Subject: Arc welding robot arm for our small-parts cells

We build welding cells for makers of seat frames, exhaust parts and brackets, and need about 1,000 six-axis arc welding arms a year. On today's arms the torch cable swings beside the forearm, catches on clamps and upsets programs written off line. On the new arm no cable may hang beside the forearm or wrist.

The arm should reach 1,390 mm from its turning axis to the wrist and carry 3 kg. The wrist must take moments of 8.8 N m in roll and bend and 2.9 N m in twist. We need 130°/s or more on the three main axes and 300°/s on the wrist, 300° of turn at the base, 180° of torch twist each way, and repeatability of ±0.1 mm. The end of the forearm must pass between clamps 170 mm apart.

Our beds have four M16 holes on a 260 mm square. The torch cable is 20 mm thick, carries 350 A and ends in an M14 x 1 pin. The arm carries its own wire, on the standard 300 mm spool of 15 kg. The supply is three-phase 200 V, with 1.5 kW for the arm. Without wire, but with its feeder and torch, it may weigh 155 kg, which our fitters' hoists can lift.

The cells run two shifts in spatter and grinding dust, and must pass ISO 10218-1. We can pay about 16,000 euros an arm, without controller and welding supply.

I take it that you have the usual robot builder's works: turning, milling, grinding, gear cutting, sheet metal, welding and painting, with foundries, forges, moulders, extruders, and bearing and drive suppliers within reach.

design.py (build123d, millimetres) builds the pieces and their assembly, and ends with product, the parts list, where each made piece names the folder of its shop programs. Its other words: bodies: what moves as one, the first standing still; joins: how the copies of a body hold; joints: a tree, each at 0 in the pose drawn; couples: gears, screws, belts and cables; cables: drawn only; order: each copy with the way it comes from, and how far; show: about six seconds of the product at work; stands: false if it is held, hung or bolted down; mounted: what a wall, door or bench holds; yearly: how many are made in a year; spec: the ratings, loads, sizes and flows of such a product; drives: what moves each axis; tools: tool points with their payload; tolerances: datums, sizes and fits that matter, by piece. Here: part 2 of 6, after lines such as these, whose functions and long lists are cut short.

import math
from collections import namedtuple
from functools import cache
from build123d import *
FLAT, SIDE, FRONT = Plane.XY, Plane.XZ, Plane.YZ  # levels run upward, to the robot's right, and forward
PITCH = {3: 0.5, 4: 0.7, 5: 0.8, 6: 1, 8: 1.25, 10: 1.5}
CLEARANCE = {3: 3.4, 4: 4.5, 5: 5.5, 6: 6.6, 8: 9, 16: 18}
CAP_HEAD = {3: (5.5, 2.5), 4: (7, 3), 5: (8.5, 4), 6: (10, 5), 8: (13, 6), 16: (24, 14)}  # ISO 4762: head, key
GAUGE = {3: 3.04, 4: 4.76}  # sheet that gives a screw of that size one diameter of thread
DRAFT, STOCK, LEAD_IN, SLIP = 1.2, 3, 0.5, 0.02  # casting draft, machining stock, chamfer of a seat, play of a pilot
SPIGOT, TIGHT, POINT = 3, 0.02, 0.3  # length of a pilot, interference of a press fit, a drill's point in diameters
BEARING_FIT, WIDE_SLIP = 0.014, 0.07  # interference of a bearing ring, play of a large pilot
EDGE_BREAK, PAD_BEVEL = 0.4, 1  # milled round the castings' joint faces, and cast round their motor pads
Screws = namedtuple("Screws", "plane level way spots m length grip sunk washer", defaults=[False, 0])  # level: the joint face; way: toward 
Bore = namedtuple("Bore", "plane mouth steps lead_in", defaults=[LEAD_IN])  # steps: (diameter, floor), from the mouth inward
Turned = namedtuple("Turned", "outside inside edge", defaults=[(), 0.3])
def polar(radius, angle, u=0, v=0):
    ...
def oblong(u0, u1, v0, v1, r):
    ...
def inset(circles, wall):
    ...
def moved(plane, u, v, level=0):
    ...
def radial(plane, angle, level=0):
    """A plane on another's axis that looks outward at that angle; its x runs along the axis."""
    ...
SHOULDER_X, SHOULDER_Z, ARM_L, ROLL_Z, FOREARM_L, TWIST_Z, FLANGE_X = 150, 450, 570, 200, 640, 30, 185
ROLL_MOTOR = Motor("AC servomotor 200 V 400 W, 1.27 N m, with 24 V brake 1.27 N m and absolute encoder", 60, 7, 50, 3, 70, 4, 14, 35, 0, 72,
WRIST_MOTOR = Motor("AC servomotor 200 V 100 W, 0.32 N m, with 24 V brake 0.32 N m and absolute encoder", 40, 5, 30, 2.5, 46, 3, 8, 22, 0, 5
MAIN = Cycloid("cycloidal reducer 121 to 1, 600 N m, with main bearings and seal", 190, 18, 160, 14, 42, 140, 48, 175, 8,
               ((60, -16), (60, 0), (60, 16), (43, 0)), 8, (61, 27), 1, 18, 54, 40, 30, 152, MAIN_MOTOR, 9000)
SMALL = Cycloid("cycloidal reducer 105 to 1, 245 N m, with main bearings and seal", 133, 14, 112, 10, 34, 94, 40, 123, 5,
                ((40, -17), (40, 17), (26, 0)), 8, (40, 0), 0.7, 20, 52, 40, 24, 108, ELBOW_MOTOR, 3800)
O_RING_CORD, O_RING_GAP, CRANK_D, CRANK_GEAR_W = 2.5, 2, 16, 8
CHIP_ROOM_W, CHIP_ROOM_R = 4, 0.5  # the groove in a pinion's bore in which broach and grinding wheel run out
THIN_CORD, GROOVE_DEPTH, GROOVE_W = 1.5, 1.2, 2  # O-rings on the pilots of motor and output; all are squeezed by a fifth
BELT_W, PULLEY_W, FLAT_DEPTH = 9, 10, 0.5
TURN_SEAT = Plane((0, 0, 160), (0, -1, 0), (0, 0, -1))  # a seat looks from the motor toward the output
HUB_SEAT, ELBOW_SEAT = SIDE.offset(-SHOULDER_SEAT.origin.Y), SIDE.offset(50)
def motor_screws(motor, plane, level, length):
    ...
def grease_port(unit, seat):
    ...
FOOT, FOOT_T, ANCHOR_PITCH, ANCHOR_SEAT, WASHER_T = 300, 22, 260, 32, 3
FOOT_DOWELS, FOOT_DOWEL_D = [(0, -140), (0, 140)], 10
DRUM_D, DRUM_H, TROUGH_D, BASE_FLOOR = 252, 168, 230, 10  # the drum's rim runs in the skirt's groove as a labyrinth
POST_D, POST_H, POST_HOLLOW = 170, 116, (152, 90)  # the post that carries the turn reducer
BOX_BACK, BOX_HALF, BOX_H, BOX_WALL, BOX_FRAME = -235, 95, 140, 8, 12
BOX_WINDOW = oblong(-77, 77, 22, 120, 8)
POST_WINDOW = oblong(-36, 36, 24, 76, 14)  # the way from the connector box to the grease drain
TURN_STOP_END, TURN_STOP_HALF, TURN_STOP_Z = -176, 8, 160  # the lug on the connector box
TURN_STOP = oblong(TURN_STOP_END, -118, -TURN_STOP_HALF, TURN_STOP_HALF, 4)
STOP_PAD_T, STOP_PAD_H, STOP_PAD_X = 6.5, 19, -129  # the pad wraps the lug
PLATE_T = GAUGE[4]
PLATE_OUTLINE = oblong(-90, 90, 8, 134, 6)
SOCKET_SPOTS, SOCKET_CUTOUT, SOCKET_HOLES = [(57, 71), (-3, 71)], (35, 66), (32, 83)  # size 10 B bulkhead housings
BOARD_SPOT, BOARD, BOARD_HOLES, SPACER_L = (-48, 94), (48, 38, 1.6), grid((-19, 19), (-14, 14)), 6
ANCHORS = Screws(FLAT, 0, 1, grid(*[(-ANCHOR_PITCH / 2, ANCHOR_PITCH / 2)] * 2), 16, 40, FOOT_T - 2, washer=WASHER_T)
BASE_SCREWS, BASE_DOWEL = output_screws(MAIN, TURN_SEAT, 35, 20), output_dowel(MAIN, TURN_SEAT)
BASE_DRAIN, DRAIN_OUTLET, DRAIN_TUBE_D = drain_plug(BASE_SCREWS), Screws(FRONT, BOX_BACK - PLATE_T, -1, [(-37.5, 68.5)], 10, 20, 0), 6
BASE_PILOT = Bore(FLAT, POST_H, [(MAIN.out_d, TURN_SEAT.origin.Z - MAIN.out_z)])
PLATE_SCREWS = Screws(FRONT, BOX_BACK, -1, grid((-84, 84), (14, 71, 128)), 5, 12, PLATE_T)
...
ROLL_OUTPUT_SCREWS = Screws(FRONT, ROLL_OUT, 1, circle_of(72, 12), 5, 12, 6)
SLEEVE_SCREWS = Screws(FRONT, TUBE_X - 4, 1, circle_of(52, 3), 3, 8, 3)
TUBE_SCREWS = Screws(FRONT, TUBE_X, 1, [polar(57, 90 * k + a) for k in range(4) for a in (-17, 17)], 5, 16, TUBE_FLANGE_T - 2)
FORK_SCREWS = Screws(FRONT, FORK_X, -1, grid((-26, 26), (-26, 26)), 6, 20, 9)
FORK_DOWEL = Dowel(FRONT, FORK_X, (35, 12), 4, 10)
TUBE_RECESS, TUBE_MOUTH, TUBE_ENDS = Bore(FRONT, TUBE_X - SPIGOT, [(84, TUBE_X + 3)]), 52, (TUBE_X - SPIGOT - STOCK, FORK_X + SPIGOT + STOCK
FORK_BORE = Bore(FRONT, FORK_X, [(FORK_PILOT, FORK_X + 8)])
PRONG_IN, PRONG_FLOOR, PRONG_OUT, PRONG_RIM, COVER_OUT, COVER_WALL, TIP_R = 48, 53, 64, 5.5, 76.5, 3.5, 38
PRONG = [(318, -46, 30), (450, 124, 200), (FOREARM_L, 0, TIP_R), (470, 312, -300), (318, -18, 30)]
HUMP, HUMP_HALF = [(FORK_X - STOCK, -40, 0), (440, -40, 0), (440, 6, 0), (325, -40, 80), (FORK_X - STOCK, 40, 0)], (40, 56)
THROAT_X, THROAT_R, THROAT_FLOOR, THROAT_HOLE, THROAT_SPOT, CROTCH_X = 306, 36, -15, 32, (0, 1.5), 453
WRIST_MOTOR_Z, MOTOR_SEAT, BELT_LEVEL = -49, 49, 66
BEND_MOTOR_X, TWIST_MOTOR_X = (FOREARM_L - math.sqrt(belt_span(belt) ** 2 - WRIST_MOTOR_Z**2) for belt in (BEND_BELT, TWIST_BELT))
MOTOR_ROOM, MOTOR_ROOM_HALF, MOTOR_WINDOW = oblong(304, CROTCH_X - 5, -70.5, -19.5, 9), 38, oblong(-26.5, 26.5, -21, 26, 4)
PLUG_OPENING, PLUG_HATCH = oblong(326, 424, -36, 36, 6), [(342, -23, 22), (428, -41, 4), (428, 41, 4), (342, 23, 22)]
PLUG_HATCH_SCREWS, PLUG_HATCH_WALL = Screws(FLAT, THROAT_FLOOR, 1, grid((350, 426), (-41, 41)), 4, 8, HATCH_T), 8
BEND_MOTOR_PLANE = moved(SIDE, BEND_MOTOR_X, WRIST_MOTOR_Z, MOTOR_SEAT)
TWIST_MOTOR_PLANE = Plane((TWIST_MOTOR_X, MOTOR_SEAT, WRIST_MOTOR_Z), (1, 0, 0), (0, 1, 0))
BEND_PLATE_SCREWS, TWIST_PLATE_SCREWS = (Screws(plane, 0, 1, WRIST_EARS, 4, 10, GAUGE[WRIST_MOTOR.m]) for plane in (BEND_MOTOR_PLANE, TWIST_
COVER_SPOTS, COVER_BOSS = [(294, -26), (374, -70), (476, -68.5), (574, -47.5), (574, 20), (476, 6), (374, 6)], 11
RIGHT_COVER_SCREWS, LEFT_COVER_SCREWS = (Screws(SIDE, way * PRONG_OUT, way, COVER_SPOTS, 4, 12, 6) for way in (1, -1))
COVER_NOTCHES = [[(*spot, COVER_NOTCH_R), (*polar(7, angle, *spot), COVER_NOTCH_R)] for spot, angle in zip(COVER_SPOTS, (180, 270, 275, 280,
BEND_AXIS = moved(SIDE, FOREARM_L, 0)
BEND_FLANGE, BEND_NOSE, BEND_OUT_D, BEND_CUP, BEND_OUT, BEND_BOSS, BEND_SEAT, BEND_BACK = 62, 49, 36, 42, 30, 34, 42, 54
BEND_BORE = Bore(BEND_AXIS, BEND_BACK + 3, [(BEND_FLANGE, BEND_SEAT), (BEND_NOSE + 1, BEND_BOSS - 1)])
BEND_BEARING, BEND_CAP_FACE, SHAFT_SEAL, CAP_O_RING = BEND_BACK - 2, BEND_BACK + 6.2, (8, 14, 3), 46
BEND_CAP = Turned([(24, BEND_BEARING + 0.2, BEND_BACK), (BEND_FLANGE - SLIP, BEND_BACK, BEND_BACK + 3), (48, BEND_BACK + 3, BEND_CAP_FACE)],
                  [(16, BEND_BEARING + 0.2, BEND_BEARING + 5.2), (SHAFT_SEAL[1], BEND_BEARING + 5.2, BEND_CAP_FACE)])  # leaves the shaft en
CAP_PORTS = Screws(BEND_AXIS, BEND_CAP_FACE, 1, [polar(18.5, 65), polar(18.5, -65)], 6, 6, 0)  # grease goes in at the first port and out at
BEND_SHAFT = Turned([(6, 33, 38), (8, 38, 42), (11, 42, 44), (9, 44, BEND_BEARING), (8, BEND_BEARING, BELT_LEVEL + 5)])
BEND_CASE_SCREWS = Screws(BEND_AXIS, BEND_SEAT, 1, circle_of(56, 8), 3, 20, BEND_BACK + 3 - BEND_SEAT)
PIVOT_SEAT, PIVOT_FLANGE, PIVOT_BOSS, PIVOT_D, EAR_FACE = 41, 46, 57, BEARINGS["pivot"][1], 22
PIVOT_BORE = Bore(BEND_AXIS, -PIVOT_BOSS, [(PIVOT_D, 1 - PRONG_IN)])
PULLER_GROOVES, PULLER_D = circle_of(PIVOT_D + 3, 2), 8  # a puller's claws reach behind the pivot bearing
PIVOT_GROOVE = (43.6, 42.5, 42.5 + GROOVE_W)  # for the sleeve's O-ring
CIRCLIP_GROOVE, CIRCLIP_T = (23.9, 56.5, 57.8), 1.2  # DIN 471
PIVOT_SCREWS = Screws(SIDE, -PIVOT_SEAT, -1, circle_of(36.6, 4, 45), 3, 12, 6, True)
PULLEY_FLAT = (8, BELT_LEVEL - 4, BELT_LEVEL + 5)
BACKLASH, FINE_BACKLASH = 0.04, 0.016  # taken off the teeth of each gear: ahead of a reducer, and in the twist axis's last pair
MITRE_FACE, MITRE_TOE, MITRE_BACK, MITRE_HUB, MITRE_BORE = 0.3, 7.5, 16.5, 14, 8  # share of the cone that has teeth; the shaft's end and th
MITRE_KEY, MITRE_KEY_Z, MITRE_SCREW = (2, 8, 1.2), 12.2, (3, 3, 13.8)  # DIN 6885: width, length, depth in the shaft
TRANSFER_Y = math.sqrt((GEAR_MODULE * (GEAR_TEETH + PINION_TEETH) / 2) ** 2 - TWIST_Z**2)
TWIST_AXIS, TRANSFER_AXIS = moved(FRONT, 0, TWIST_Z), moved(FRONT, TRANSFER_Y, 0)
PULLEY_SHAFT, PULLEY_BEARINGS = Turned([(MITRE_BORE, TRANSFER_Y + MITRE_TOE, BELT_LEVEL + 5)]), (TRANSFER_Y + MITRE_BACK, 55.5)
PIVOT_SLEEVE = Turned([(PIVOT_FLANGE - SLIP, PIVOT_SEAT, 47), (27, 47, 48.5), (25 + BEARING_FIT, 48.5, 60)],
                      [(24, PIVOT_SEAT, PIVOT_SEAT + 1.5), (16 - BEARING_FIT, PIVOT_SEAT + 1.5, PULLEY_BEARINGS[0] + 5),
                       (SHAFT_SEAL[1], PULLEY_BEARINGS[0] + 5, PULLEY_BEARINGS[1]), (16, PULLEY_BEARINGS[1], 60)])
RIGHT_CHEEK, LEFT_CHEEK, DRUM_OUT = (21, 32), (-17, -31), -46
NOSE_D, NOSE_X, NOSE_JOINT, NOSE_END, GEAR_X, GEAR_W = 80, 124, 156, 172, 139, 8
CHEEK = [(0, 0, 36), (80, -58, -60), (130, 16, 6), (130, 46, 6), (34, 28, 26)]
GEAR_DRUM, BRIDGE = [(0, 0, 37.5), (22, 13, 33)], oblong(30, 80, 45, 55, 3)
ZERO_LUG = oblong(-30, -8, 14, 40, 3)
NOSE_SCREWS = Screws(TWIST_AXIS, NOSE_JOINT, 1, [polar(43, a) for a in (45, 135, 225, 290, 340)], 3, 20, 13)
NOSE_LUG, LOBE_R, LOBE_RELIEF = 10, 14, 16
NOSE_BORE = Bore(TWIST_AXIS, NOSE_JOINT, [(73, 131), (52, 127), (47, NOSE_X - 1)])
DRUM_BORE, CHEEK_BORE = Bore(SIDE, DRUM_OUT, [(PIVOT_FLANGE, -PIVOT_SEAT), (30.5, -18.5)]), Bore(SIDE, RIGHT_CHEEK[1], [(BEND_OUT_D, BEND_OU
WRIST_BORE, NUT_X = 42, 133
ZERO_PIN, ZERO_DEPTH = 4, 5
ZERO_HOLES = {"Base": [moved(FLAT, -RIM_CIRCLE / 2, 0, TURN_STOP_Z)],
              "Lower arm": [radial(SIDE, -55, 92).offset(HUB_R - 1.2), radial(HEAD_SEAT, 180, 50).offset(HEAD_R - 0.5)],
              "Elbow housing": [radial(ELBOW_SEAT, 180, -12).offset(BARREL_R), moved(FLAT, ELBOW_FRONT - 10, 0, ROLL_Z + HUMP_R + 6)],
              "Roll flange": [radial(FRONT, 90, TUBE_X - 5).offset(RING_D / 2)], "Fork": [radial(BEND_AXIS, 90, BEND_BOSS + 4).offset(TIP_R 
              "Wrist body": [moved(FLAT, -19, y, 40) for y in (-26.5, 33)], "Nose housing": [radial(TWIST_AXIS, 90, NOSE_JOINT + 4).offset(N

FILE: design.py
# Hexagon across flats and its height; the head's lean, the height at which its axis leaves the thread's, and the way from there to its foot
ANGLED_NIPPLE, STRAIGHT_NIPPLE = (9, 8, 45, 4.5, 5), (7, 3, 0, 2, 1)
GREASE_NIPPLE_HEAD = 6.5  # diameter of the head's bead, which the coupler grips


# ======== Features that the pieces share

def tangents(circles):
    """The straight lines between the circles of an outline."""
    lines = []
    for (u0, v0, r0), (u1, v1, r1) in zip(circles, [*circles[1:], circles[0]]):
        out = math.degrees(math.atan2(v1 - v0, u1 - u0) - math.acos((r0 - r1) / math.hypot(u1 - u0, v1 - v0)))
        lines.append((polar(r0, out, u0, v0), polar(r1, out, u1, v1)))
    return lines


def outline(circles, plane=FLAT):
    with BuildSketch(plane) as sketch:
        if len(circles) == 1:
            with Locations(circles[0][:2]):
                Circle(circles[0][2])
        else:
            lines = tangents(circles)
            with BuildLine():
                for (start, end), (after, _) in zip(lines, [*lines[1:], lines[0]]):
                    Line(start, end)
                    if math.dist(end, after) > 1e-6:
                        TangentArc(end, after, tangent=Vector(end) - Vector(start))
            make_face()
    return sketch.sketch


def prism(circles, plane, start, end, mode=Mode.ADD):
    extrude(outline(circles, plane.offset(start)), end - start, dir=plane.z_dir, mode=mode)


def pad(circles, plane, start, end, edge=0, mode=Mode.ADD, draft=DRAFT):
    """A cast pad or pocket: it narrows from start to end, where its edge is rounded."""
    with BuildPart() as lump:
        face = outline(circles).face()
        extrude(face if face.normal_at().Z > 0 else -face, abs(end - start), taper=draft)
        if edge:
            fillet(lump.faces().sort_by(Axis.Z)[-1].edges(), edge)
        if end < start:
            mirror(about=FLAT, mode=Mode.REPLACE)
    add(plane.offset(start).location * lump.part, mode=mode)


def rods(diameter, plane, start, end, spots=((0, 0),), mode=Mode.ADD):
    with BuildSketch(plane.offset(start)) as sketch:
        with Locations(*spots):
            Circle(diameter / 2)
    extrude(sketch.sketch, end - start, dir=plane.z_dir, mode=mode)


def holes(diameter, plane, start, end, spots=((0, 0),)):
    rods(diameter, plane, start, end, spots, Mode.SUBTRACT)


def spun(points, plane=FLAT, mode=Mode.ADD, spots=((0, 0),), blends=()):
    """Revolves the section (diameter, level) about the plane's normal at each spot; blends: (corner, radius)."""
    with BuildPart() as lump:
        with BuildSketch(Plane.XZ) as section:
            Polygon(*[(d / 2, z) for d, z in points], align=None)
            for corner, radius in blends:
                fillet(section.vertices().sort_by_distance((points[corner][0] / 2, points[corner][1], 0))[0], radius)
        revolve(axis=Axis.Z)
    add([moved(plane, *spot).location * lump.part for spot in spots], mode=mode)


def profile(steps, edge, inside=False):
    """The corners (diameter, level) of turned steps, each outer corner chamfered."""
    way, points = -1 if inside else 1, []
    for k, (d, start, end) in enumerate(steps):
        drops = [way * (d - steps[n][0]) / 2 if 0 <= n < len(steps) else 2 * edge for n in (k - 1, k + 1)]
        first, last = (min(edge, max(drop, 0) * 0.6) for drop in drops)
        points += [(d - way * 2 * first, start)] * (first > 0) + [(d, start + first), (d, end - last)] + [(d - way * 2 * last, end)] * (last > 0)
    return points


def turned(piece, plane=FLAT):
    outside = profile(piece.outside, piece.edge)
    inside = profile(piece.inside, piece.edge, True) or [(0, outside[0][1]), (0, outside[-1][1])]
    spun(outside + inside[::-1], plane)


def lead_ins(bore):
    """The chamfer at the mouth, and at each step whose shoulder is wide enough for one."""
    sizes = [d for d, _ in bore.steps]
    return [bore.lead_in * (outer - d > 10) for outer, d in zip([math.inf, *sizes], sizes)]


def bored(bore):
    way, level, points = math.copysign(1, bore.steps[0][1] - bore.mouth), bore.mouth, [(0, bore.mouth)]
    for (d, floor), lead_in in zip(bore.steps, lead_ins(bore)):
        points += [(d + 2 * lead_in, level)] * bool(lead_in) + [(d, level + way * lead_in), (d, floor)]
        level = floor
    spun(points + [(0, level)], bore.plane, Mode.SUBTRACT)


def tap_drill(m):
    return math.ceil(10 * (m - PITCH[m])) / 10


def thread_depths(screws):
    """How deep a blind hole is tapped and drilled."""
    thread = math.ceil(screws.length - screws.grip + 1.5 * PITCH[screws.m])
    return thread, thread + math.ceil(2 * PITCH[screws.m])


def tapped(screws, through=0):
    core, (thread, drilled) = tap_drill(screws.m), thread_depths(screws)
    section = [(screws.m, through), (0, through)] if through else [(screws.m, thread), (core, thread), (core, drilled), (0, drilled + POINT * core)]
    spun([(d, screws.level - screws.way * z) for d, z in [(0, 0), (screws.m, 0), *section]], screws.plane, Mode.SUBTRACT, screws.spots)


def spot_diameter(screws):
    return math.ceil(CAP_HEAD[screws.m][0] + 1 + 2 * screws.washer)


def cleared(screws, spot_face=0):
    """Clearance holes, with countersinks or with spot faces of that height."""
    head = screws.level + screws.way * screws.grip
    holes(CLEARANCE[screws.m], screws.plane, screws.level, head, screws.spots)
    if spot_face:
        holes(spot_diameter(screws), screws.plane, head, head + screws.way * spot_face, screws.spots)
    if screws.sunk:
        spun([(0, head), (2.24 * screws.m, head), (0, head - screws.way * 1.12 * screws.m)], screws.plane, Mode.SUBTRACT, screws.spots)


def dowel_depth(dowel):
    return dowel.length / 2 + 1


def dowel_hole(dowel, way):
    size, depth = dowel.d - TIGHT, dowel_depth(dowel)
    spun([(d, dowel.level + way * z) for d, z in [(0, 0), (size, 0), (size, depth), (0, depth + POINT * size)]], dowel.plane, Mode.SUBTRACT, [dowel.spot])


def dowel_slot_outline(dowel):
    """The pilot centres the mating piece, so its dowel sits in a radial slot that only clocks it."""
    radius = math.hypot(*dowel.spot)
    return [(*[c * (radius + way * 0.3) / radius for c in dowel.spot], dowel.d / 2 + SLIP) for way in (-1, 1)]


def dowel_slot(dowel, way):
    prism(dowel_slot_outline(dowel), dowel.plane, dowel.level, dowel.level + way * (dowel.length / 2 + 0.5), Mode.SUBTRACT)


def faced(plane, level, way=1):
    split(bisect_by=plane.offset(level), keep=Keep.BOTTOM if way > 0 else Keep.TOP)


def hobbed(module, teeth, start, end, backlash=BACKLASH):
    """Cuts involute teeth of 20 degrees, the first on the x axis."""
    pitch, pressure = module * teeth / 2, math.radians(20)
    base, root, tip = pitch * math.cos(pressure), pitch - 1.25 * module, pitch + 1.05 * module
    involute = lambda a: math.tan(a) - a
    half = lambda r: math.degrees((math.pi * module / 2 + backlash) / (2 * pitch) - involute(pressure) + involute(math.acos(min(base / r, 1))))
    with BuildPart() as gap:
        with BuildSketch(FLAT.offset(start)):
            with BuildLine():
                for way in (-1, 1):
                    ThreePointArc(*[polar(r, way * half(r)) for r in (max(base, root), pitch, tip)])
                Polyline(*[polar(r, way * half(r)) for way in (-1, 1) for r in sorted({root, max(base, root)})[::way]])
                Polyline(polar(tip, -half(tip)), (tip + module, 0), polar(tip, half(tip)))
            make_face()
        extrude(amount=end - start, dir=(0, 0, 1))
    with PolarLocations(0, teeth, 180 / teeth):
        add(gap.part, mode=Mode.SUBTRACT)


def flat_on(diameter, start, end):
    prism(oblong(diameter / 2 - FLAT_DEPTH, diameter, -diameter, diameter, 0), FLAT, start, end, Mode.SUBTRACT)


def spanner_flats(plane, across, start, end):
    for way in (1, -1):
        prism(oblong(-across, across, *sorted((way * across / 2, way * across)), 0), plane, start, end, Mode.SUBTRACT)


def hexagon(across, start, end):
    with BuildSketch(FLAT.offset(start)) as sketch:
        RegularPolygon(across / 2, 6, major_radius=False)
    extrude(sketch.sketch, end - start)


def grooved(groove, plane=FLAT):
    floor, start, end = groove
    spun([(floor, start), (floor + 2 * GROOVE_W, start), (floor + 2 * GROOVE_W, end), (floor, end)], plane, Mode.SUBTRACT)


def key_outline(key, level):
    width, length, _ = key
    return [(0, level + way * (length - width) / 2, width / 2) for way in (-1, 1)]


def keyseat(key, shaft, level):
    prism(key_outline(key, level), FRONT, shaft / 2 - key[2], shaft / 2 + 1, Mode.SUBTRACT)


def zero_holes(piece):
    for plane in ZERO_HOLES[piece]:
        spun([(0, 1), (ZERO_PIN, 1), (ZERO_PIN, -ZERO_DEPTH), (0, -ZERO_DEPTH - POINT * ZERO_PIN)], plane, Mode.SUBTRACT)


def cored_seat(unit, bore):
    """A reducer's seat as cast: a pad for the motor, whose bevel runs on below the machined face, and stock in the bores."""
    rim, root, face = unit.pad - 2, 6 - unit.wall, -unit.wall - STOCK
    spun([(0, root), (rim, root), (rim, PAD_BEVEL - unit.wall), (rim - 2 * (STOCK + PAD_BEVEL), face), (0, face)], bore.plane)
    bored(Bore(bore.plane, bore.mouth + STOCK + 1, [(d - 2 * STOCK, floor + STOCK) for d, floor in bore.steps[:-1]] + [(unit.motor.pilot - 2 * STOCK, bore.steps[-1][1])], 0))


def machined_seat(unit, bore, case, motor):
    holes(unit.pad, bore.plane, -unit.wall, -unit.wall - STOCK - 1)
    bored(bore)
    holes(unit.motor.pilot + 2 * GROOVE_W, bore.plane, -unit.wall, GROOVE_DEPTH - unit.wall)
    tapped(case)
    for screws in (motor, grease_port(unit, bore.plane)):
        tapped(screws, unit.wall - unit.back)


# ======== Base

@cache
def base_casting():
    with BuildPart() as base:
        pad(oblong(-FOOT / 2, FOOT / 2, -FOOT / 2, FOOT / 2, 18), FLAT, -STOCK, FOOT_T, 2)
        top = DRUM_D - 2 * (DRUM_H - FOOT_T) * math.tan(math.radians(DRAFT))
        spun([(0, FOOT_T - 1), (DRUM_D + 16, FOOT_T - 1), (DRUM_D, FOOT_T + 5), (top, DRUM_H), (0, DRUM_H)], blends=[(2, 10), (3, 2)])
        pad(oblong(BOX_BACK - 20, -60, -BOX_HALF, BOX_HALF, 12), FLAT, -STOCK, BOX_H, 6)
        fillet(base.edges(Select.NEW), 5)
        faced(FRONT, BOX_BACK - STOCK, -1)
        pad(TURN_STOP, FLAT, BOX_H - 1, TURN_STOP_Z, 1)
        fillet(base.edges(Select.NEW), 2)
        # The harness loops in the trough between post and drum
        spun([(0, POST_H), (POST_D, POST_H), (POST_D + 4, BASE_FLOOR), (TROUGH_D, BASE_FLOOR), (TROUGH_D, DRUM_H + 1), (0, DRUM_H + 1)], mode=Mode.SUBTRACT, blends=[(1, 4), (2, 6), (3, 6)])
        prism(oblong(BOX_WALL + 2 - BOX_HALF, BOX_HALF - BOX_WALL - 2, BASE_FLOOR + 2, BOX_H - BOX_WALL, 18), FRONT, BOX_BACK + BOX_FRAME, -POST_D / 2 - 12, Mode.SUBTRACT)
        prism(BOX_WINDOW, FRONT, BOX_BACK - STOCK, BOX_BACK + BOX_FRAME, Mode.SUBTRACT)
        pad([(0, 0, POST_HOLLOW[0] / 2 + 2)], FLAT, -STOCK, POST_HOLLOW[1], 5, Mode.SUBTRACT)
        prism(POST_WINDOW, FRONT, -POST_D / 2 - 5, -50, Mode.SUBTRACT)
        holes(MAIN.out_d - 2 * STOCK, FLAT, POST_H - 1.5, POST_H)
        prism([(*EARTH_SCREW.spots[0], 7), (BOX_HALF - 14, BASE_FLOOR + 6, 7)], FRONT, EARTH_SCREW.level - 2, EARTH_SCREW.level + 16)
    return base.part


def make_base():
    with BuildPart() as base:
        add(base_casting())
        faced(FLAT, 0, -1)
        faced(FRONT, BOX_BACK, -1)
        bored(BASE_PILOT)
        cleared(ANCHORS)
        holes(ANCHOR_SEAT, FLAT, ANCHORS.grip, FOOT_T, ANCHORS.spots)
        holes(FOOT_DOWEL_D, FLAT, 0, FOOT_T, FOOT_DOWELS)
        cleared(BASE_SCREWS, STOCK)
        drain(BASE_SCREWS, BASE_DRAIN, STOCK)
        dowel_slot(BASE_DOWEL, 1)
        zero_holes("Base")
        tapped(PLATE_SCREWS)
        holes(EARTH_SEAT, FRONT, EARTH_SCREW.level, EARTH_SCREW.level - 2, EARTH_SCREW.spots)
        tapped(EARTH_SCREW)
    return base.part


def drain(screws, plug, spot_face):
    """The grease drain amid a reducer's output screws."""
    holes(spot_diameter(screws), plug.plane, plug.level, plug.level + spot_face, plug.spots)
    holes(tap_drill(plug.m), plug.plane, screws.level, plug.level, plug.spots)
    tapped(plug, thread_depths(plug)[0])


def stop_pad_outline():
    """A horseshoe, a little narrower inside than the lug that it is bonded to."""
    half, corner = TURN_STOP_HALF - 0.3, TURN_STOP_END + 4
    side = lambda way: [(corner, way * 4, half - 4 + STOP_PAD_T), (STOP_PAD_X, way * (half + STOP_PAD_T), 0), (STOP_PAD_X, way * half, 0), (corner, way * 4, 4 - half)]
    return side(-1) + side(1)[::-1]


def make_turn_stop_pad():
    with BuildPart() as horseshoe:
        prism(stop_pad_outline(), FLAT, TURN_STOP_Z + 1 - STOP_PAD_H, TURN_STOP_Z + 1)
    return horseshoe.part


def socket_cutouts():
    return [oblong(y - SOCKET_CUTOUT[0] / 2, y + SOCKET_CUTOUT[0] / 2, z - SOCKET_CUTOUT[1] / 2, z + SOCKET_CUTOUT[1] / 2, 2) for y, z in SOCKET_SPOTS]


def make_connector_plate():
    with BuildPart() as plate:
        prism(PLATE_OUTLINE, FRONT, BOX_BACK - PLATE_T, BOX_BACK)
        for cutout in socket_cutouts():
            prism(cutout, FRONT, BOX_BACK - PLATE_T, BOX_BACK, Mode.SUBTRACT)
        cleared(PLATE_SCREWS)
        for screws in (SOCKET_SCREWS, TONGUE_SCREWS, BOARD_SCREWS, BATTERY_SCREWS, DRAIN_OUTLET):
            tapped(screws, PLATE_T)
    return plate.part


def make_trunk_bracket():
    r, t = TONGUE_BEND, TONGUE_T
    corner = (BOX_BACK + t + r, TONGUE_Y - t - r)
    with BuildPart() as bracket:
        prism([(TONGUE_END, TONGUE_Y, 0), (*corner, r + t), (BOX_BACK, TONGUE_TOE, 0), (BOX_BACK + t, TONGUE_TOE, 0), (*corner, -r), (TONGUE_END, TONGUE_Y - t, 0)],
              FLAT, TONGUE_Z - TONGUE_HALF, TONGUE_Z + TONGUE_HALF)
        for way in (-1, 1):
            prism(oblong(*TONGUE_WAIST, *sorted(TONGUE_Z + way * v for v in (WAIST_HALF, 2 * TONGUE_HALF)), TONGUE_CORNER), SIDE, -TONGUE_Y, t - TONGUE_Y, Mode.SUBTRACT)
        cleared(TONGUE_SCREWS)
    return bracket.part


def make_battery_board():
    with BuildPart() as board:
        prism(oblong(-BOARD[0] / 2, BOARD[0] / 2, -BOARD[1] / 2, BOARD[1] / 2, 0), FLAT, 0, BOARD[2])
        holes(3.2, FLAT, 0, BOARD[2], BOARD_HOLES)
    return board.part


# ======== Turret

@cache
def turret_casting():
    with BuildPart() as turret:
        # The upright: web, shoulder disc, and the cradle that wraps round under the shoulder motor
        pad(UPRIGHT, SIDE, TURRET_PARTING, -60)
        prism(CRADLE_EDGE, FRONT, -SKIRT_D, SKIRT_D, Mode.SUBTRACT)
        fillet(turret.edges(Select.NEW), 3)
        pad([(-100, 160, 12), (100 - CRADLE_WALL, 160, 12), *inset(UPRIGHT[2:], CRADLE_WALL)], SIDE, -61, DISC_LEFT, 5, Mode.SUBTRACT)
        fillet(turret.edges(Select.NEW), 3)
        pad(MOTOR_BAY, SIDE, -61, WEB_LEFT, 3, Mode.SUBTRACT)
        fillet(turret.edges(Select.NEW), 3)
        pad(LEG_POCKET, SIDE, DISC_LEFT - 6, WEB_LEFT, 4, Mode.SUBTRACT)
        fillet(turret.edges(Select.NEW), 3)
        pad(UPRIGHT, SIDE, TURRET_PARTING, TURRET_RIGHT, 5)
        pad(BUTTRESS, SIDE, TURRET_PARTING, BUTTRESS_RIGHT, 4)
        fillet(turret.edges(Select.NEW), 5)
        pad(BUTTRESS_POCKET, SIDE, BUTTRESS_RIGHT + 1, TURRET_RIGHT + 4, 5, Mode.SUBTRACT)
        fillet(turret.edges(Select.NEW), 3)
        pad(REAR_STOP, SIDE, TURRET_PARTING, BUTTRESS_RIGHT, 2)
        fillet(turret.edges(Select.NEW), 3)
        for end in (TOP_LUG_LEFT, TURRET_RIGHT + 1):
            pad(oblong(*TOP_LUG, SHOULDER_Z + DISC_R - 14, TOP_LUG_Z, 5), SIDE, TURRET_PARTING, end, 3)
        fillet(turret.edges(Select.NEW), 3)
        holes(HOSE_HOLE, SIDE, WEB_LEFT, TURRET_RIGHT, [HOSE_SPOT])
        # The skirt, with the seat of the turn reducer under it
        inner, outer, roof = SKIRT_GROOVE
        spun([(0, SKIRT_Z), (SKIRT_D, SKIRT_Z), (SKIRT_D, RIM_Z), (DECK_D, RIM_Z), (DECK_D - 12, DECK_Z), (0, DECK_Z)], blends=[(1, 2), (2, 3), (4, 6)])
        spun([(inner, SKIRT_Z), (outer, SKIRT_Z), (outer - 6, roof), (inner + 6, roof)], mode=Mode.SUBTRACT, blends=[(2, 4), (3, 4)])
        rods(MAIN.flange + 2, TURN_SEAT, STOCK, -STOCK - 1)
        pad(SKIRT_LUG, FLAT, SKIRT_Z + 3, BOX_H + 3, 1)
        holes(MAIN.pad + 2, FLAT, DECK_Z, DECK_Z + 12)
        cored_seat(MAIN, TURN_BORE)
        cored_seat(MAIN, SHOULDER_BORE)
    return turret.part


def make_turret():
    with BuildPart() as turret:
        add(turret_casting())
        holes(MAIN.flange + 6, TURN_SEAT, 0, STOCK)
        machined_seat(MAIN, TURN_BORE, TURN_CASE_SCREWS, TURN_MOTOR_SCREWS)
        machined_seat(MAIN, SHOULDER_BORE, SHOULDER_CASE_SCREWS, SHOULDER_MOTOR_SCREWS)
        tapped(RIM_HOLES, RIM_Z - SKIRT_Z)
        tapped(GAUGE_HOLES)
        holes(TRUNK_SEAT, FLAT, SKIRT_Z - STOCK, SKIRT_GROOVE[2], TRUNK_HOLES)
        holes(TRUNK_HOLE_D, FLAT, SKIRT_Z - STOCK, DECK_Z, TRUNK_HOLES)
        tapped(TURRET_JUNCTION_SCREWS, TURRET_RIGHT - WEB_LEFT)
        for screws, seat in ((FRONT_BUFFER, SHOULDER_BUFFER.d + 1), (REAR_BUFFER, SHOULDER_BUFFER.d + 1), (LUG_SCREW, LUG_SEAT)):
            holes(seat, screws.plane, screws.level, screws.level + STOCK, screws.spots)
            tapped(screws)
    return turret.part


def stand_outlines():
    """The spool stand seen from above, at its foot, and from the side."""
    x0, x1 = SPOOL_X - STAND_HALF, SPOOL_X + STAND_HALF
    foot = [(x0, STAND_TOE), (SPOOL_X - 2, STAND_TOE), (x1, STAND_TOE + 44)]
    waist = [(STAND_HALF, SPOOL_Z + 40), (STAND_NECK, STAND_TOP - 50)]
    return foot, waist

def make_spool_stand():
    (_, toe, heel), ((wide, low), (slim, high)) = stand_outlines()
    r, t, back = STAND_BEND, STAND_T, STAND_Y + STAND_T
    lower, upper = (STAND_Y - r, RIM_Z + t + r), (back + r, STAND_TOP - t - r)
    with BuildPart() as stand:
        prism([(STAND_TOE, RIM_Z, 0), (*lower, r + t), (*upper, -r), (STAND_REACH, STAND_TOP - t, 0), (STAND_REACH, STAND_TOP, 0), (*upper, r + t), (*lower, -r), (STAND_TOE, RIM_Z + t, 0)],
              FRONT, SPOOL_X - wide, SPOOL_X + wide)
        prism([(*toe, 0), (heel[0], toe[1], 0), (*heel, 0)], FLAT, RIM_Z, RIM_Z + t, Mode.SUBTRACT)
        for way in (-1, 1):
            prism([(SPOOL_X + way * u, z, 0) for u, z in [(wide, low), (wide, STAND_TOP), (slim, STAND_TOP), (slim, high)]], SIDE, -STAND_Y, -STAND_REACH, Mode.SUBTRACT)
        cleared(STAND_SCREWS)
        cleared(SPINDLE_SCREWS)
        tapped(PANEL_SCREWS, t)
        tapped(GUIDE_SCREW)
    return stand.part


def make_welding_panel():
    (back, front), r, t = PANEL_X, PANEL_BEND, PANEL_T
    leg, foot = (back + t + r, PANEL_Y + t + r), (back + t + r, STAND_Y - t - r)
    with BuildPart() as panel:
        prism([(front, STAND_Y, 0), (*foot, r + t), (*leg, r + t), (front, PANEL_Y, 0), (front, PANEL_Y + t, 0), (*leg, -r), (*foot, -r), (front, STAND_Y - t, 0)],
              FLAT, PANEL_Z - PANEL_HALF, PANEL_Z + PANEL_HALF)
        for way in (-1, 1):  # the leg tapers, so that a driver reaches the foot's screws
            prism([(x, PANEL_Z + way * v, 0) for x, v in [(PANEL_TAPER, PANEL_HALF), (front, PANEL_HALF), (front, PANEL_LEG)]], SIDE, -PANEL_Y, -PANEL_Y - t, Mode.SUBTRACT)
        cleared(PANEL_SCREWS)
        for fitting in BULKHEADS.values():
            holes(fitting.body.outside[0][0] + 0.5, fitting.plane, 0, -t)
    return panel.part


def spool_case_form(wall, end):
    """The drum less that wall, drawn out to end."""
    (boss, step), lean = CASE_BOSS, 2 * math.tan(math.radians(2.6))
    slope = 2 * wall * math.tan(math.radians(22.5))
    side = lambda z: CASE_D - 2 * wall - (CASE_L - z) * lean
    with BuildPart() as form:
        spun([(0, wall), (boss - slope, wall), (boss + 2 * step - slope, step + wall), (side(step + wall), step + wall), (side(end), end), (0, end)],
             blends=[(1, 8 - wall), (2, 8 + wall), (3, CASE_EDGE - wall)])
    return form.part


def make_spool_case():
    with BuildPart() as case:
        add(spool_case_form(0, CASE_L - LID_GAP))
        add(spool_case_form(CASE_WALL, CASE_L + 1), mode=Mode.SUBTRACT)
        cleared(SPINDLE_SCREWS._replace(plane=FLAT))
        holes(GUIDE_HOLE, GUIDE_PORT, CASE_D / 4, CASE_D)
        for angle in HAND_ANGLES:
            holes(HAND_HOLE, radial(FLAT, angle, HAND_LEVEL), CASE_D / 4, CASE_D)
    return case.part


def make_spool_lid():
    with BuildPart() as lid:
        rods(CASE_D, FLAT, CASE_L, CASE_L + LID_T)
        holes(LID_SPIGOT, FLAT, CASE_L, CASE_L + LID_T)
    return lid.part


def make_spool_spindle():
    with BuildPart() as spindle:
        turned(SPINDLE)
        grooved(AXLE_GROOVE)
        tapped(SPINDLE_SCREWS._replace(plane=FLAT), AXLE_START - CASE_WALL)
        tapped(LID_SCREW._replace(plane=FLAT))
    return spindle.part


def pinion_steps(unit):
    """An input pinion, from the motor's face: a sleeve on the shaft, a stem, and the teeth."""
    motor, end = unit.motor, unit.wall + unit.out_z - 2 - pinion_screw_size(unit)
    start, stem, teeth = motor.pilot_h + 2, motor.shaft_l + 6, end - CRANK_GEAR_W - 2
    return Turned([(motor.shaft + 11, start, stem), (unit.module * (unit.sun - 3), stem, teeth), (unit.module * (unit.sun + 2), teeth, end)],
                  [(motor.shaft, start, motor.shaft_l), (CLEARANCE[pinion_screw_size(unit)], motor.shaft_l, end)])


def pinion_screw_size(unit):
    return unit.motor.key


def pinion_screw(unit):
    grip = pinion_steps(unit).outside[-1][2] - unit.motor.shaft_l
    return Screws(FLAT, unit.motor.shaft_l, 1, [(0, 0)], pinion_screw_size(unit), 5 * round(grip / 5) + 10, grip)


def keyway_top(motor):
    return motor.shaft / 2 + motor.key / 2 - 0.2  # DIN 6885


def key_span(motor):
    return motor.pilot_h + 4, motor.pilot_h + 4 + round(0.85 * motor.shaft)


def keyway_span(motor):
    return motor.pilot_h + 2, motor.shaft_l - CHIP_ROOM_W / 2


def chip_room(motor):
    return math.ceil(2 * math.hypot(keyway_top(motor), motor.key / 2)), motor.shaft_l - CHIP_ROOM_W, motor.shaft_l


def input_pinion(unit):
    steps, motor = pinion_steps(unit), unit.motor
    room, start, end = chip_room(motor)
    with BuildPart() as pinion:
        turned(steps)
        spun([(0, start), (room, start), (room, end), (0, end)], mode=Mode.SUBTRACT, blends=[(1, CHIP_ROOM_R), (2, CHIP_ROOM_R)])
        hobbed(unit.module, unit.sun, *steps.outside[-1][1:])
        prism(oblong(0, keyway_top(motor), -motor.key / 2, motor.key / 2, 0), FLAT, *keyway_span(motor), Mode.SUBTRACT)
    return pinion.part


def make_main_pinion():
    return input_pinion(MAIN)


def make_elbow_pinion():
    return input_pinion(SMALL)


# ======== Lower arm

@cache
def lower_arm_casting():
    with BuildPart() as arm:
        # Outer side: two flanks that rise from the hubs and form the channel for the harness
        pad(ARM_OUTLINE, SIDE, ARM_PARTING, ARM_OUT + STOCK)
        prism([(-ARM_PARTING, FLANK_RUN[0], 0), (-ARM_PARTING, FLANK_RUN[1], 0), (-ARM_OUT - STOCK - 1, CHANNEL_Z[1] - 7, 0), (-ARM_OUT - STOCK - 1, CHANNEL_Z[0] + 7, 0)], FRONT, -HUB_R - 1, HUB_R + 1, Mode.INTERSECT)
        fillet(arm.edges(Select.NEW), 2.5)
        pad(inset(ARM_OUTLINE, ARM_FLANK - 1), SIDE, ARM_OUT + STOCK, ARM_WEB[1], 5, Mode.SUBTRACT)
        fillet(arm.edges(Select.NEW), 2.5)
        pad([(0, 0, HUB_R - 2)], SIDE, ARM_PARTING, HUB_OUT, 8, draft=45)
        pad([(0, ARM_L, HEAD_R - 3)], SIDE, ARM_PARTING, HEAD_OUT, 3, draft=45)
        # Inner side: both hubs, and the ribbed shank between them
        with BuildPart() as inner:
            pad(ARM_OUTLINE, SIDE, ARM_PARTING, HEAD_IN, 3)
            prism([(-ARM_IN, -HUB_R - 1, 0), (0, -HUB_R - 1, 0), (0, HEAD_RAMP[1] - 10, 0), (1 - HEAD_IN, HEAD_RAMP[1] - 10, 0), (60 - ARM_IN, HEAD_RAMP[0], 60)], FRONT, -HUB_R - 1, HUB_R + 1, Mode.SUBTRACT)
        pad([(0, 0, HUB_R - (ARM_PARTING - ARM_IN) * math.tan(math.radians(DRAFT)) - 0.3)], SIDE, ARM_IN, HUB_IN, 2)
        first, last, reach = ARM_LUG
        pad([(*polar(r, 90 - a - way * math.degrees(3 / r)), 3) for r, a, way in [(90, first, 1), (90, last, -1), (reach - 3, last, -1), (reach - 3, first, 1)]], SIDE, ARM_IN, HUB_IN + 2, 2)
        fillet(arm.edges(Select.NEW), 3)
        pad(oblong(*HEAD_LUG_R, -HEAD_LUG_HALF - 0.7, HEAD_LUG_HALF + 0.7, 3), HEAD_LUG, ARM_IN, HEAD_LUG_IN, 1)
        pad(FLANK_RELIEF, SIDE, HEAD_IN - 1, ARM_PARTING - 0.5, 0, Mode.SUBTRACT)
        for k in range(5):
            way, z = (-1) ** k, RIB_Z + (k + 1) * RIB_PITCH
            pad([(way * RIB_HALF, z - 26, 7), (way * RIB_HALF, z + 26, 7), (-way * (RIB_HALF - 6), z, 7)][::way], SIDE, ARM_IN, ARM_WEB[0], 4, Mode.SUBTRACT, 3)
        for z in NOTCH_Z:
            pad(oblong(ARM_HALF - NOTCH[0], ARM_HALF + 20, z - NOTCH[1] / 2, z + NOTCH[1] / 2, 3), SIDE, ARM_IN - 1, ARM_PARTING - 0.5, 0, Mode.SUBTRACT)
        pad([(0, 0, HUB_RELIEF[0] / 2)], HUB_SEAT, HUB_IN + HUB_SEAT.origin.Y, HUB_RELIEF[1], 2, Mode.SUBTRACT, 2)
        for pilot in (HUB_PILOT, HEAD_PILOT):
            pad([(0, 0, pilot.steps[0][0] / 2 - STOCK)], pilot.plane, pilot.mouth, pilot.mouth + 1.5, 0, Mode.SUBTRACT, 10)
    return arm.part


def make_lower_arm():
    with BuildPart() as arm:
        add(lower_arm_casting())
        faced(SIDE, ARM_OUT)
        for pilot, screws, dowel, plug in ARM_HUBS.values():
            bored(pilot)
            cleared(screws, 50)
            dowel_slot(dowel, 1)
            drain(screws, plug, 50)
        tapped(HEAD_BUFFERS[0]._replace(level=HEAD_LUG_HALF + 1), 2 * HEAD_LUG_HALF + 2)
        zero_holes("Lower arm")
        tapped(ARM_COVER_SCREWS)
        tapped(CLAMP_SCREWS)
        cleared(SADDLE_SCREWS)
    return arm.part


def make_arm_cover():
    with BuildPart() as cover:
        prism(ARM_COVER, SIDE, ARM_OUT, ARM_OUT + ARM_COVER_T)
        cleared(ARM_COVER_SCREWS)
        cleared(CLAMP_SCREWS)
    return cover.part


# ======== Elbow

@cache
def elbow_housing_casting():
    with BuildPart() as room:
        pad(inset(elbow_crown(ELBOW_SIDE - 5, 14), ELBOW_WALL) + ELBOW_WELL, FRONT, ELBOW_BACK - STOCK, ELBOW_FRONT - ELBOW_WALL, 3)
        holes(2 * HUMP_R - 2, ROLL_AXIS, ROLL_BOSS, ELBOW_FRONT)
        holes(14, FRONT, ELBOW_BACK - STOCK, ELBOW_FRONT, REAR_COVER_SCREWS.spots)
        for y, z in SHELF_SCREWS.spots:
            prism([(y, z, 7), (y, BARREL_R, 5)], FRONT, ELBOW_BACK - STOCK, ELBOW_FRONT, Mode.SUBTRACT)
    with BuildPart() as housing:
        crown = elbow_crown(ELBOW_SIDE + 20, 12)
        pad(crown + HOOD, FRONT, 0, ELBOW_FRONT, 4)
        pad(crown + ELBOW_SILL, FRONT, 0, ELBOW_BACK - STOCK)
        faced(SIDE, ELBOW_SIDE + STOCK)
        pad(ELBOW_BROW, FRONT, 0, ELBOW_FRONT - 20, 3)
        rods(2 * BARREL_R, ELBOW_SEAT, STOCK, 2 - SMALL.wall)
        holes(2 * HOOD_R, ELBOW_SEAT, 2 - SMALL.wall, -2 * HUMP_R)
        fillet(housing.edges(Select.NEW), 2)
        pad(HUMP_PAD, FRONT, 0, ELBOW_FRONT - 6, 2)
        pad(HUMP_LUG, FRONT, 0, ELBOW_FRONT - 5)
        with BuildPart():
            for anvil in ANVILS:
                prism(anvil, ELBOW_SEAT, 4 - SMALL.wall, 30)
            holes(2 * BARREL_R + 4, ELBOW_SEAT, STOCK, 30)
            prism(oblong(-38, 0, 0, BARREL_R + 2, 0), ELBOW_SEAT, STOCK, 30, Mode.SUBTRACT)
        add(room.part, mode=Mode.SUBTRACT)
        prism(SIDE_WINDOW, SIDE, ELBOW_SIDE - 16, ELBOW_SIDE + STOCK, Mode.SUBTRACT)
        holes(LEAD_HOLE_D, LEAD_HOLE, -4, 2 * ELBOW_WALL)
        fillet(housing.edges(Select.NEW), 2)
        cored_seat(SMALL, ELBOW_BORE)
        bored(Bore(ROLL_AXIS, ELBOW_FRONT, [(WAVE_FLANGE - 5, ROLL_SEAT + STOCK), (WAVE_BODY - 2 * STOCK, ROLL_BOSS - 1)], 0))
    return housing.part


def make_elbow_housing():
    with BuildPart() as housing:
        add(elbow_housing_casting())
        faced(SIDE, ELBOW_SIDE)
        prism(oblong(-150, 150, BARREL_R + 1, 300, 0), FRONT, ELBOW_BACK, ELBOW_BACK - STOCK, Mode.SUBTRACT)
        holes(2 * BARREL_R + 1, ELBOW_SEAT, 0, STOCK)
        machined_seat(SMALL, ELBOW_BORE, ELBOW_CASE_SCREWS, ELBOW_MOTOR_SCREWS)
        bored(ROLL_BORE)
        tapped(ROLL_CASE_SCREWS)
        for screws in (REAR_COVER_SCREWS, SHELF_SCREWS, SIDE_COVER_SCREWS):
            tapped(screws)
        zero_holes("Elbow housing")
    return housing.part


@cache
def elbow_side_cover_casting():
    with BuildPart() as room:
        pad(inset(SIDE_COVER, SIDE_COVER_WALL), SIDE, ELBOW_SIDE - 2, SIDE_COVER_END - SIDE_COVER_WALL, 3)
        holes(17, SIDE, ELBOW_SIDE - 2, SIDE_COVER_END, SIDE_COVER_SCREWS.spots)
    with BuildPart() as cover:
        pad(SIDE_COVER, SIDE, ELBOW_SIDE - 2, SIDE_COVER_END, 5)
        add(room.part, mode=Mode.SUBTRACT)
        holes(HOSE_HOLE, FLAT, BOX_Z[0], BOX_Z[0] + 10, [SIDE_HOSE_SPOT])
    return cover.part


def make_elbow_side_cover():
    with BuildPart() as cover:
        add(elbow_side_cover_casting())
        faced(SIDE, ELBOW_SIDE, -1)
        cleared(SIDE_COVER_SCREWS, 40)
    return cover.part


def make_elbow_rear_cover():
    back = ELBOW_BACK - REAR_COVER_T
    with BuildPart() as cover:
        prism(REAR_COVER, FRONT, back, ELBOW_BACK)
        holes(BELT_OPENING, BELT_HATCH, back, ELBOW_BACK)
        holes(ROLL_MOTOR.pilot + 2 * TENSION, FRONT, back, ELBOW_BACK, [ROLL_MOTOR_SPOT])
        holes(TIP_RELIEF, FRONT, back, ELBOW_BACK, TIP_RELIEFS)
        cleared(REAR_COVER_SCREWS)
        cleared(SHELF_SCREWS)
        for screws in (ROLL_PLATE_SCREWS, ELBOW_JUNCTION_SCREWS, BELT_HATCH_SCREWS, LEAD_CLIP_SCREW):
            tapped(screws, REAR_COVER_T)
    return cover.part


def make_belt_hatch():
    face = BELT_HATCH_SCREWS.level
    with BuildPart() as hatch:
        rods(BELT_HATCH_D, BELT_HATCH, face - HATCH_T, face)
        holes(TORCH_HOLE, ROLL_AXIS, face - HATCH_T, face)
        cleared(BELT_HATCH_SCREWS)
    return hatch.part


def motor_plate_cuts(motor, ears):
    """Outline and openings: the motor's pilot centres the plate, and the slots let it slide to tension the belt."""
    corners = oblong(-motor.side / 2, motor.side / 2, -motor.side / 2, motor.side / 2, 3) + [(u, v, 7) for u, v in ears]
    slots = [[(u + way * TENSION, v, CLEARANCE[4] / 2) for way in (-1, 1)] for u, v in ears]
    return sorted(corners, key=lambda c: math.atan2(c[1], c[0])), [*slots, [(0, 0, motor.pilot / 2 + 0.15)]]


def motor_plate(motor, ears):
    (edge, openings), thickness = motor_plate_cuts(motor, ears), GAUGE[motor.m]
    with BuildPart() as plate:
        prism(edge, FLAT, 0, thickness)
        for opening in openings:
            prism(opening, FLAT, 0, thickness, Mode.SUBTRACT)
        tapped(motor_screws(motor, FLAT, 0, 0), thickness)
    return plate.part


def make_roll_motor_plate():
    return motor_plate(ROLL_MOTOR, ROLL_EARS)


def make_feeder_bracket():
    face, r, t = ELBOW_BACK - REAR_COVER_T, SHELF_BEND, SHELF_T
    corner = (face - t - r, SHELF_Z + t + r)
    with BuildPart() as bracket:
        prism([(SHELF_END, SHELF_Z, 0), (*corner, r + t), (face, SHELF_TOP, 0), (face - t, SHELF_TOP, 0), (*corner, -r), (SHELF_END, SHELF_Z + t, 0)], SIDE, -SHELF_Y[1], -SHELF_Y[0])
        cleared(SHELF_SCREWS)
        tapped(FEEDER_SCREWS, t)
    return bracket.part


# ======== Forearm

def make_roll_flange():
    with BuildPart() as flange:
        turned(ROLL_FLANGE, FRONT)
        cleared(ROLL_OUTPUT_SCREWS)
        tapped(TUBE_SCREWS, TUBE_X - ROLL_FLANGE.outside[0][1])
        tapped(SLEEVE_SCREWS, ROLL_OUTPUT_SCREWS.grip)
        zero_holes("Roll flange")
    return flange.part


def make_cable_sleeve():
    with BuildPart() as sleeve:
        turned(CABLE_SLEEVE, FRONT)
        cleared(SLEEVE_SCREWS)
    return sleeve.part


@cache
def forearm_tube_casting():
    square, root = oblong(-TUBE_SIDE / 2, TUBE_SIDE / 2, -TUBE_SIDE / 2, TUBE_SIDE / 2, 13), TUBE_X + TUBE_FLANGE_T
    inner, (back, front) = TUBE_SIDE / 2 - TUBE_WALL, TUBE_ENDS
    with BuildPart() as tube:
        pad([(0, 0, RING_D / 2)], FRONT, back, root, 2)
        pad(square, FRONT, root, front)
        fillet([edge for edge in tube.edges().filter_by_position(Axis.X, root - 0.01, root + 0.01) if edge.length < TUBE_SIDE], 3)
        pad(oblong(-inner, inner, -inner, inner, 9), FRONT, back, FORK_X - FORK_SCREWS.grip - 2, 1, Mode.SUBTRACT)
        holes(TUBE_MOUTH, FRONT, root, front)
    return tube.part


def make_forearm_tube():
    with BuildPart() as tube:
        add(forearm_tube_casting())
        for pilot, face, way in ((RING_PILOT - WIDE_SLIP, TUBE_X, -1), (FORK_PILOT - WIDE_SLIP, FORK_X, 1)):
            section = [(pilot, 0), (2 * RING_D, 0), (2 * RING_D, 10), (0, 10), (0, SPIGOT), (pilot - 2 * LEAD_IN, SPIGOT), (pilot, SPIGOT - LEAD_IN)]
            spun([(d, face + way * z) for d, z in section], FRONT, Mode.SUBTRACT)
        bored(TUBE_RECESS)
        cleared(TUBE_SCREWS, 10)
        cleared(FORK_SCREWS, 10)
        dowel_slot(FORK_DOWEL, -1)
    return tube.part


@cache
def fork_casting():
    with BuildPart() as fork:
        # The hump carries the tube's section into the prongs
        prism(HUMP, SIDE, -HUMP_HALF[1], HUMP_HALF[1])
        slim, wide = HUMP_HALF
        prism([(FORK_X - 10, -slim, 0), (FORK_X + 4, -slim - 40, -40), (350, 61 - wide, 60), (450, 1 - wide, 0), (450, wide - 1, 0), (350, wide - 61, 60), (FORK_X + 4, slim + 40, -40), (FORK_X - 10, slim, 0)],
              FLAT, -60, 60, Mode.INTERSECT)
        fillet(fork.edges(Select.NEW).filter_by_position(Axis.X, FORK_X - STOCK + 0.1, HUMP[1][0] - 1), 7)
        prism(PRONG, SIDE, -PRONG_IN, PRONG_IN)
        for way in (1, -1):
            pad(PRONG, SIDE, way * PRONG_IN, way * (PRONG_OUT + 2))
        prism(oblong(THROAT_X, 800, -PRONG_IN, PRONG_IN, THROAT_R), FLAT, THROAT_FLOOR, 60, Mode.SUBTRACT)
        fillet(fork.edges(Select.NEW), 2)
        prism(oblong(CROTCH_X, 800, -PRONG_IN, PRONG_IN, 14), FLAT, -90, 0, Mode.SUBTRACT)
        rods(2 * TIP_R - 2, BEND_AXIS, BEND_BOSS, PRONG_IN)
        # Belt rooms in the prongs
        for way, plate in ((1, BEND_PLATE_SCREWS), (-1, TWIST_PLATE_SCREWS)):
            with BuildPart(mode=Mode.SUBTRACT):
                pad(inset(PRONG, PRONG_RIM), SIDE, way * (PRONG_OUT + 2), way * (MOTOR_SEAT - 2))
                prism([(CROTCH_X - 3, -90, 0), (700, -90, 0), (700, 60, 0), (270, 60, 0), (270, -22, 0), (CROTCH_X - 3, -22, 0)], SIDE, way * (MOTOR_SEAT - 3), way * PRONG_FLOOR, Mode.SUBTRACT)
                for x, z in COVER_SPOTS:
                    pad([(x, z, COVER_BOSS / 2)], SIDE, way * (MOTOR_SEAT - 3), way * (PRONG_OUT + 3), 0, Mode.SUBTRACT)
                for u, _ in plate.spots:
                    pad([(u, -4, 6), (u, 4, 6)], plate.plane, -3, 1.5, 0, Mode.SUBTRACT)
                pad([(0, 0, TIP_R if way > 0 else 28)], BEND_AXIS, way * PRONG_IN, BEND_BORE.mouth if way > 0 else -PIVOT_BOSS, 0, Mode.SUBTRACT)
        # The room of the two wrist motors and the ways for their leads
        prism(MOTOR_ROOM, SIDE, -MOTOR_ROOM_HALF, MOTOR_ROOM_HALF, Mode.SUBTRACT)
        for x in (BEND_MOTOR_X, TWIST_MOTOR_X):
            prism(MOTOR_WINDOW, moved(SIDE, x, WRIST_MOTOR_Z), -MOTOR_SEAT, MOTOR_SEAT, Mode.SUBTRACT)
        prism(PLUG_OPENING, FLAT, THROAT_FLOOR - 6, THROAT_FLOOR, Mode.SUBTRACT)
        prism(oblong(-15, 15, -30, -20, 4), FRONT, FORK_X + 4, THROAT_X + 8, Mode.SUBTRACT)
        holes(THROAT_HOLE, FRONT, FORK_X, THROAT_X + 8, [THROAT_SPOT])
        holes(FORK_PILOT - 2 * STOCK, FRONT, FORK_X - STOCK, FORK_X + 6)
        holes(BEND_NOSE - 5, BEND_AXIS, 0, PRONG_OUT)
        holes(PIVOT_D - 2 * STOCK, BEND_AXIS, 0, -PRONG_OUT)
    return fork.part


def make_fork():
    with BuildPart() as fork:
        add(fork_casting())
        faced(FRONT, FORK_X, -1)
        faced(SIDE, PRONG_OUT)
        faced(SIDE, -PRONG_OUT, -1)
        for plane in (BEND_MOTOR_PLANE, TWIST_MOTOR_PLANE):
            holes(EAR_FACE, plane, 0, PRONG_FLOOR - MOTOR_SEAT, WRIST_EARS)
        for bore in (FORK_BORE, BEND_BORE, PIVOT_BORE):
            bored(bore)
        for screws in (FORK_SCREWS, RIGHT_COVER_SCREWS, LEFT_COVER_SCREWS, BEND_PLATE_SCREWS, TWIST_PLATE_SCREWS):
            tapped(screws)
        tapped(BEND_CASE_SCREWS, BEND_SEAT - BEND_BOSS)
        tapped(PLUG_HATCH_SCREWS, PLUG_HATCH_WALL)
        holes(PULLER_D, BEND_AXIS, -PIVOT_BOSS, -PRONG_IN, PULLER_GROOVES)
        dowel_hole(FORK_DOWEL, 1)
        zero_holes("Fork")
    return fork.part


def make_plug_hatch():
    with BuildPart() as hatch:
        prism(PLUG_HATCH, FLAT, THROAT_FLOOR, THROAT_FLOOR + HATCH_T)
        cleared(PLUG_HATCH_SCREWS)
    return hatch.part


@cache
def prong_cover_casting():
    with BuildPart() as cover:
        pad(inset(PRONG, 0.3), SIDE, PRONG_OUT - 2, COVER_OUT, 5, draft=2)
        with BuildPart(mode=Mode.SUBTRACT):
            pad(inset(PRONG, 4.5), SIDE, PRONG_OUT - 2, COVER_OUT - COVER_WALL, 2, draft=2)
            for x, z in COVER_SPOTS:
                pad([(x, z, COVER_BOSS / 2 + 0.8)], SIDE, COVER_OUT, PRONG_OUT - 3, 0, Mode.SUBTRACT, 2)
    return cover.part

def make_right_prong_cover():
    with BuildPart() as cover:
        add(prong_cover_casting())
        faced(SIDE, PRONG_OUT, -1)
        cleared(RIGHT_COVER_SCREWS)
        for notch in COVER_NOTCHES:
            prism(notch, SIDE, PRONG_OUT + RIGHT_COVER_SCREWS.grip, COVER_OUT, Mode.SUBTRACT)
    return cover.part


def make_left_prong_cover():
    right = make_right_prong_cover()
    with BuildPart() as cover:
        mirror(right, about=SIDE)
    return cover.part


def make_wrist_motor_plate():
    return motor_plate(WRIST_MOTOR, WRIST_EARS)


def make_bend_cap():
    with BuildPart() as cap:
        turned(BEND_CAP)
        grooved((CAP_O_RING, BEND_BACK, BEND_BACK + GROOVE_DEPTH))
        tapped(CAP_PORTS._replace(plane=FLAT), BEND_CAP_FACE - BEND_BACK)
        cleared(BEND_CASE_SCREWS._replace(plane=FLAT))
    return cap.part


def make_bend_shaft():
    with BuildPart() as shaft:
        turned(BEND_SHAFT)
        flat_on(*BEND_SHAFT.outside[3])
        flat_on(*PULLEY_FLAT)
    return shaft.part


def make_pivot_sleeve():
    with BuildPart() as sleeve:
        turned(PIVOT_SLEEVE)
        grooved(CIRCLIP_GROOVE)
        grooved(PIVOT_GROOVE)
        cleared(PIVOT_SCREWS._replace(plane=FLAT, level=PIVOT_SEAT, way=1))
    return sleeve.part


def make_pulley_shaft():
    with BuildPart() as shaft:
        turned(PULLEY_SHAFT)
        flat_on(*PULLEY_FLAT)
        keyseat(MITRE_KEY, MITRE_BORE, TRANSFER_Y + MITRE_KEY_Z)
    return shaft.part


# ======== Wrist

def nose_outline():
    """The nose with its screw lugs and the lobe over the pinion, about the twist axis."""
    lugs, r = [(*spot, NOSE_LUG / 2) for spot in NOSE_SCREWS.spots], NOSE_D / 2
    hollow = lambda angle: (*polar(r + 6.2, angle), -6)
    circles = []
    for lug, angle in zip(lugs, (45, 135, 225)):
        circles += [(0, 0, r), hollow(angle - 17), lug, hollow(angle + 17)]
    return circles + [(0, 0, r), hollow(273), lugs[3], (TRANSFER_Y + 2, -TWIST_Z - 2, LOBE_R), lugs[4], hollow(357)]


@cache
def wrist_body_casting():
    with BuildPart() as body:
        pad(CHEEK, SIDE, *RIGHT_CHEEK, 3)
        pad(CHEEK, SIDE, *LEFT_CHEEK, 3)
        pad(GEAR_DRUM, SIDE, LEFT_CHEEK[0], DRUM_OUT, 6)
        pad(ZERO_LUG, SIDE, RIGHT_CHEEK[0], RIGHT_CHEEK[1] - 0.5, 1)
        pad(ZERO_LUG, SIDE, LEFT_CHEEK[0], DRUM_OUT + 3, 2)
        prism(BRIDGE, SIDE, LEFT_CHEEK[1] + 4, RIGHT_CHEEK[1] - 4)
        pad(oblong(20, NOSE_X + 12, -14, 14, 12), SIDE, LEFT_CHEEK[0], -TRANSFER_Y - 14, 10)  # tunnel of the transfer shaft
        pad([(0, 0, 21)], SIDE, LEFT_CHEEK[0], LEFT_CHEEK[0] + 2.5, draft=45)  # floor of the mitres' room
        spun([(0, NOSE_X), (NOSE_D - 1, NOSE_X), (NOSE_D - 1, NOSE_JOINT), (0, NOSE_JOINT)], TWIST_AXIS, blends=[(1, 4)])
        spun([(0, NOSE_X + 2), (2 * LOBE_R - 1, NOSE_X + 2), (2 * LOBE_R - 1, NOSE_JOINT), (0, NOSE_JOINT)], TRANSFER_AXIS, spots=[(2, -2)], blends=[(1, 4)])
        prism(nose_outline(), TWIST_AXIS, NOSE_JOINT - 13, NOSE_JOINT + 2)
        bored(Bore(TWIST_AXIS, NOSE_JOINT + 2, [(NOSE_BORE.steps[0][0] - 5, NOSE_BORE.steps[0][1] + 2), (WRIST_BORE, NOSE_X - 1)], 0))
        pad([(0, 0, 13)], SIDE, DRUM_OUT, DRUM_BORE.steps[1][1] - 2, 2, Mode.SUBTRACT, 2)
    return body.part
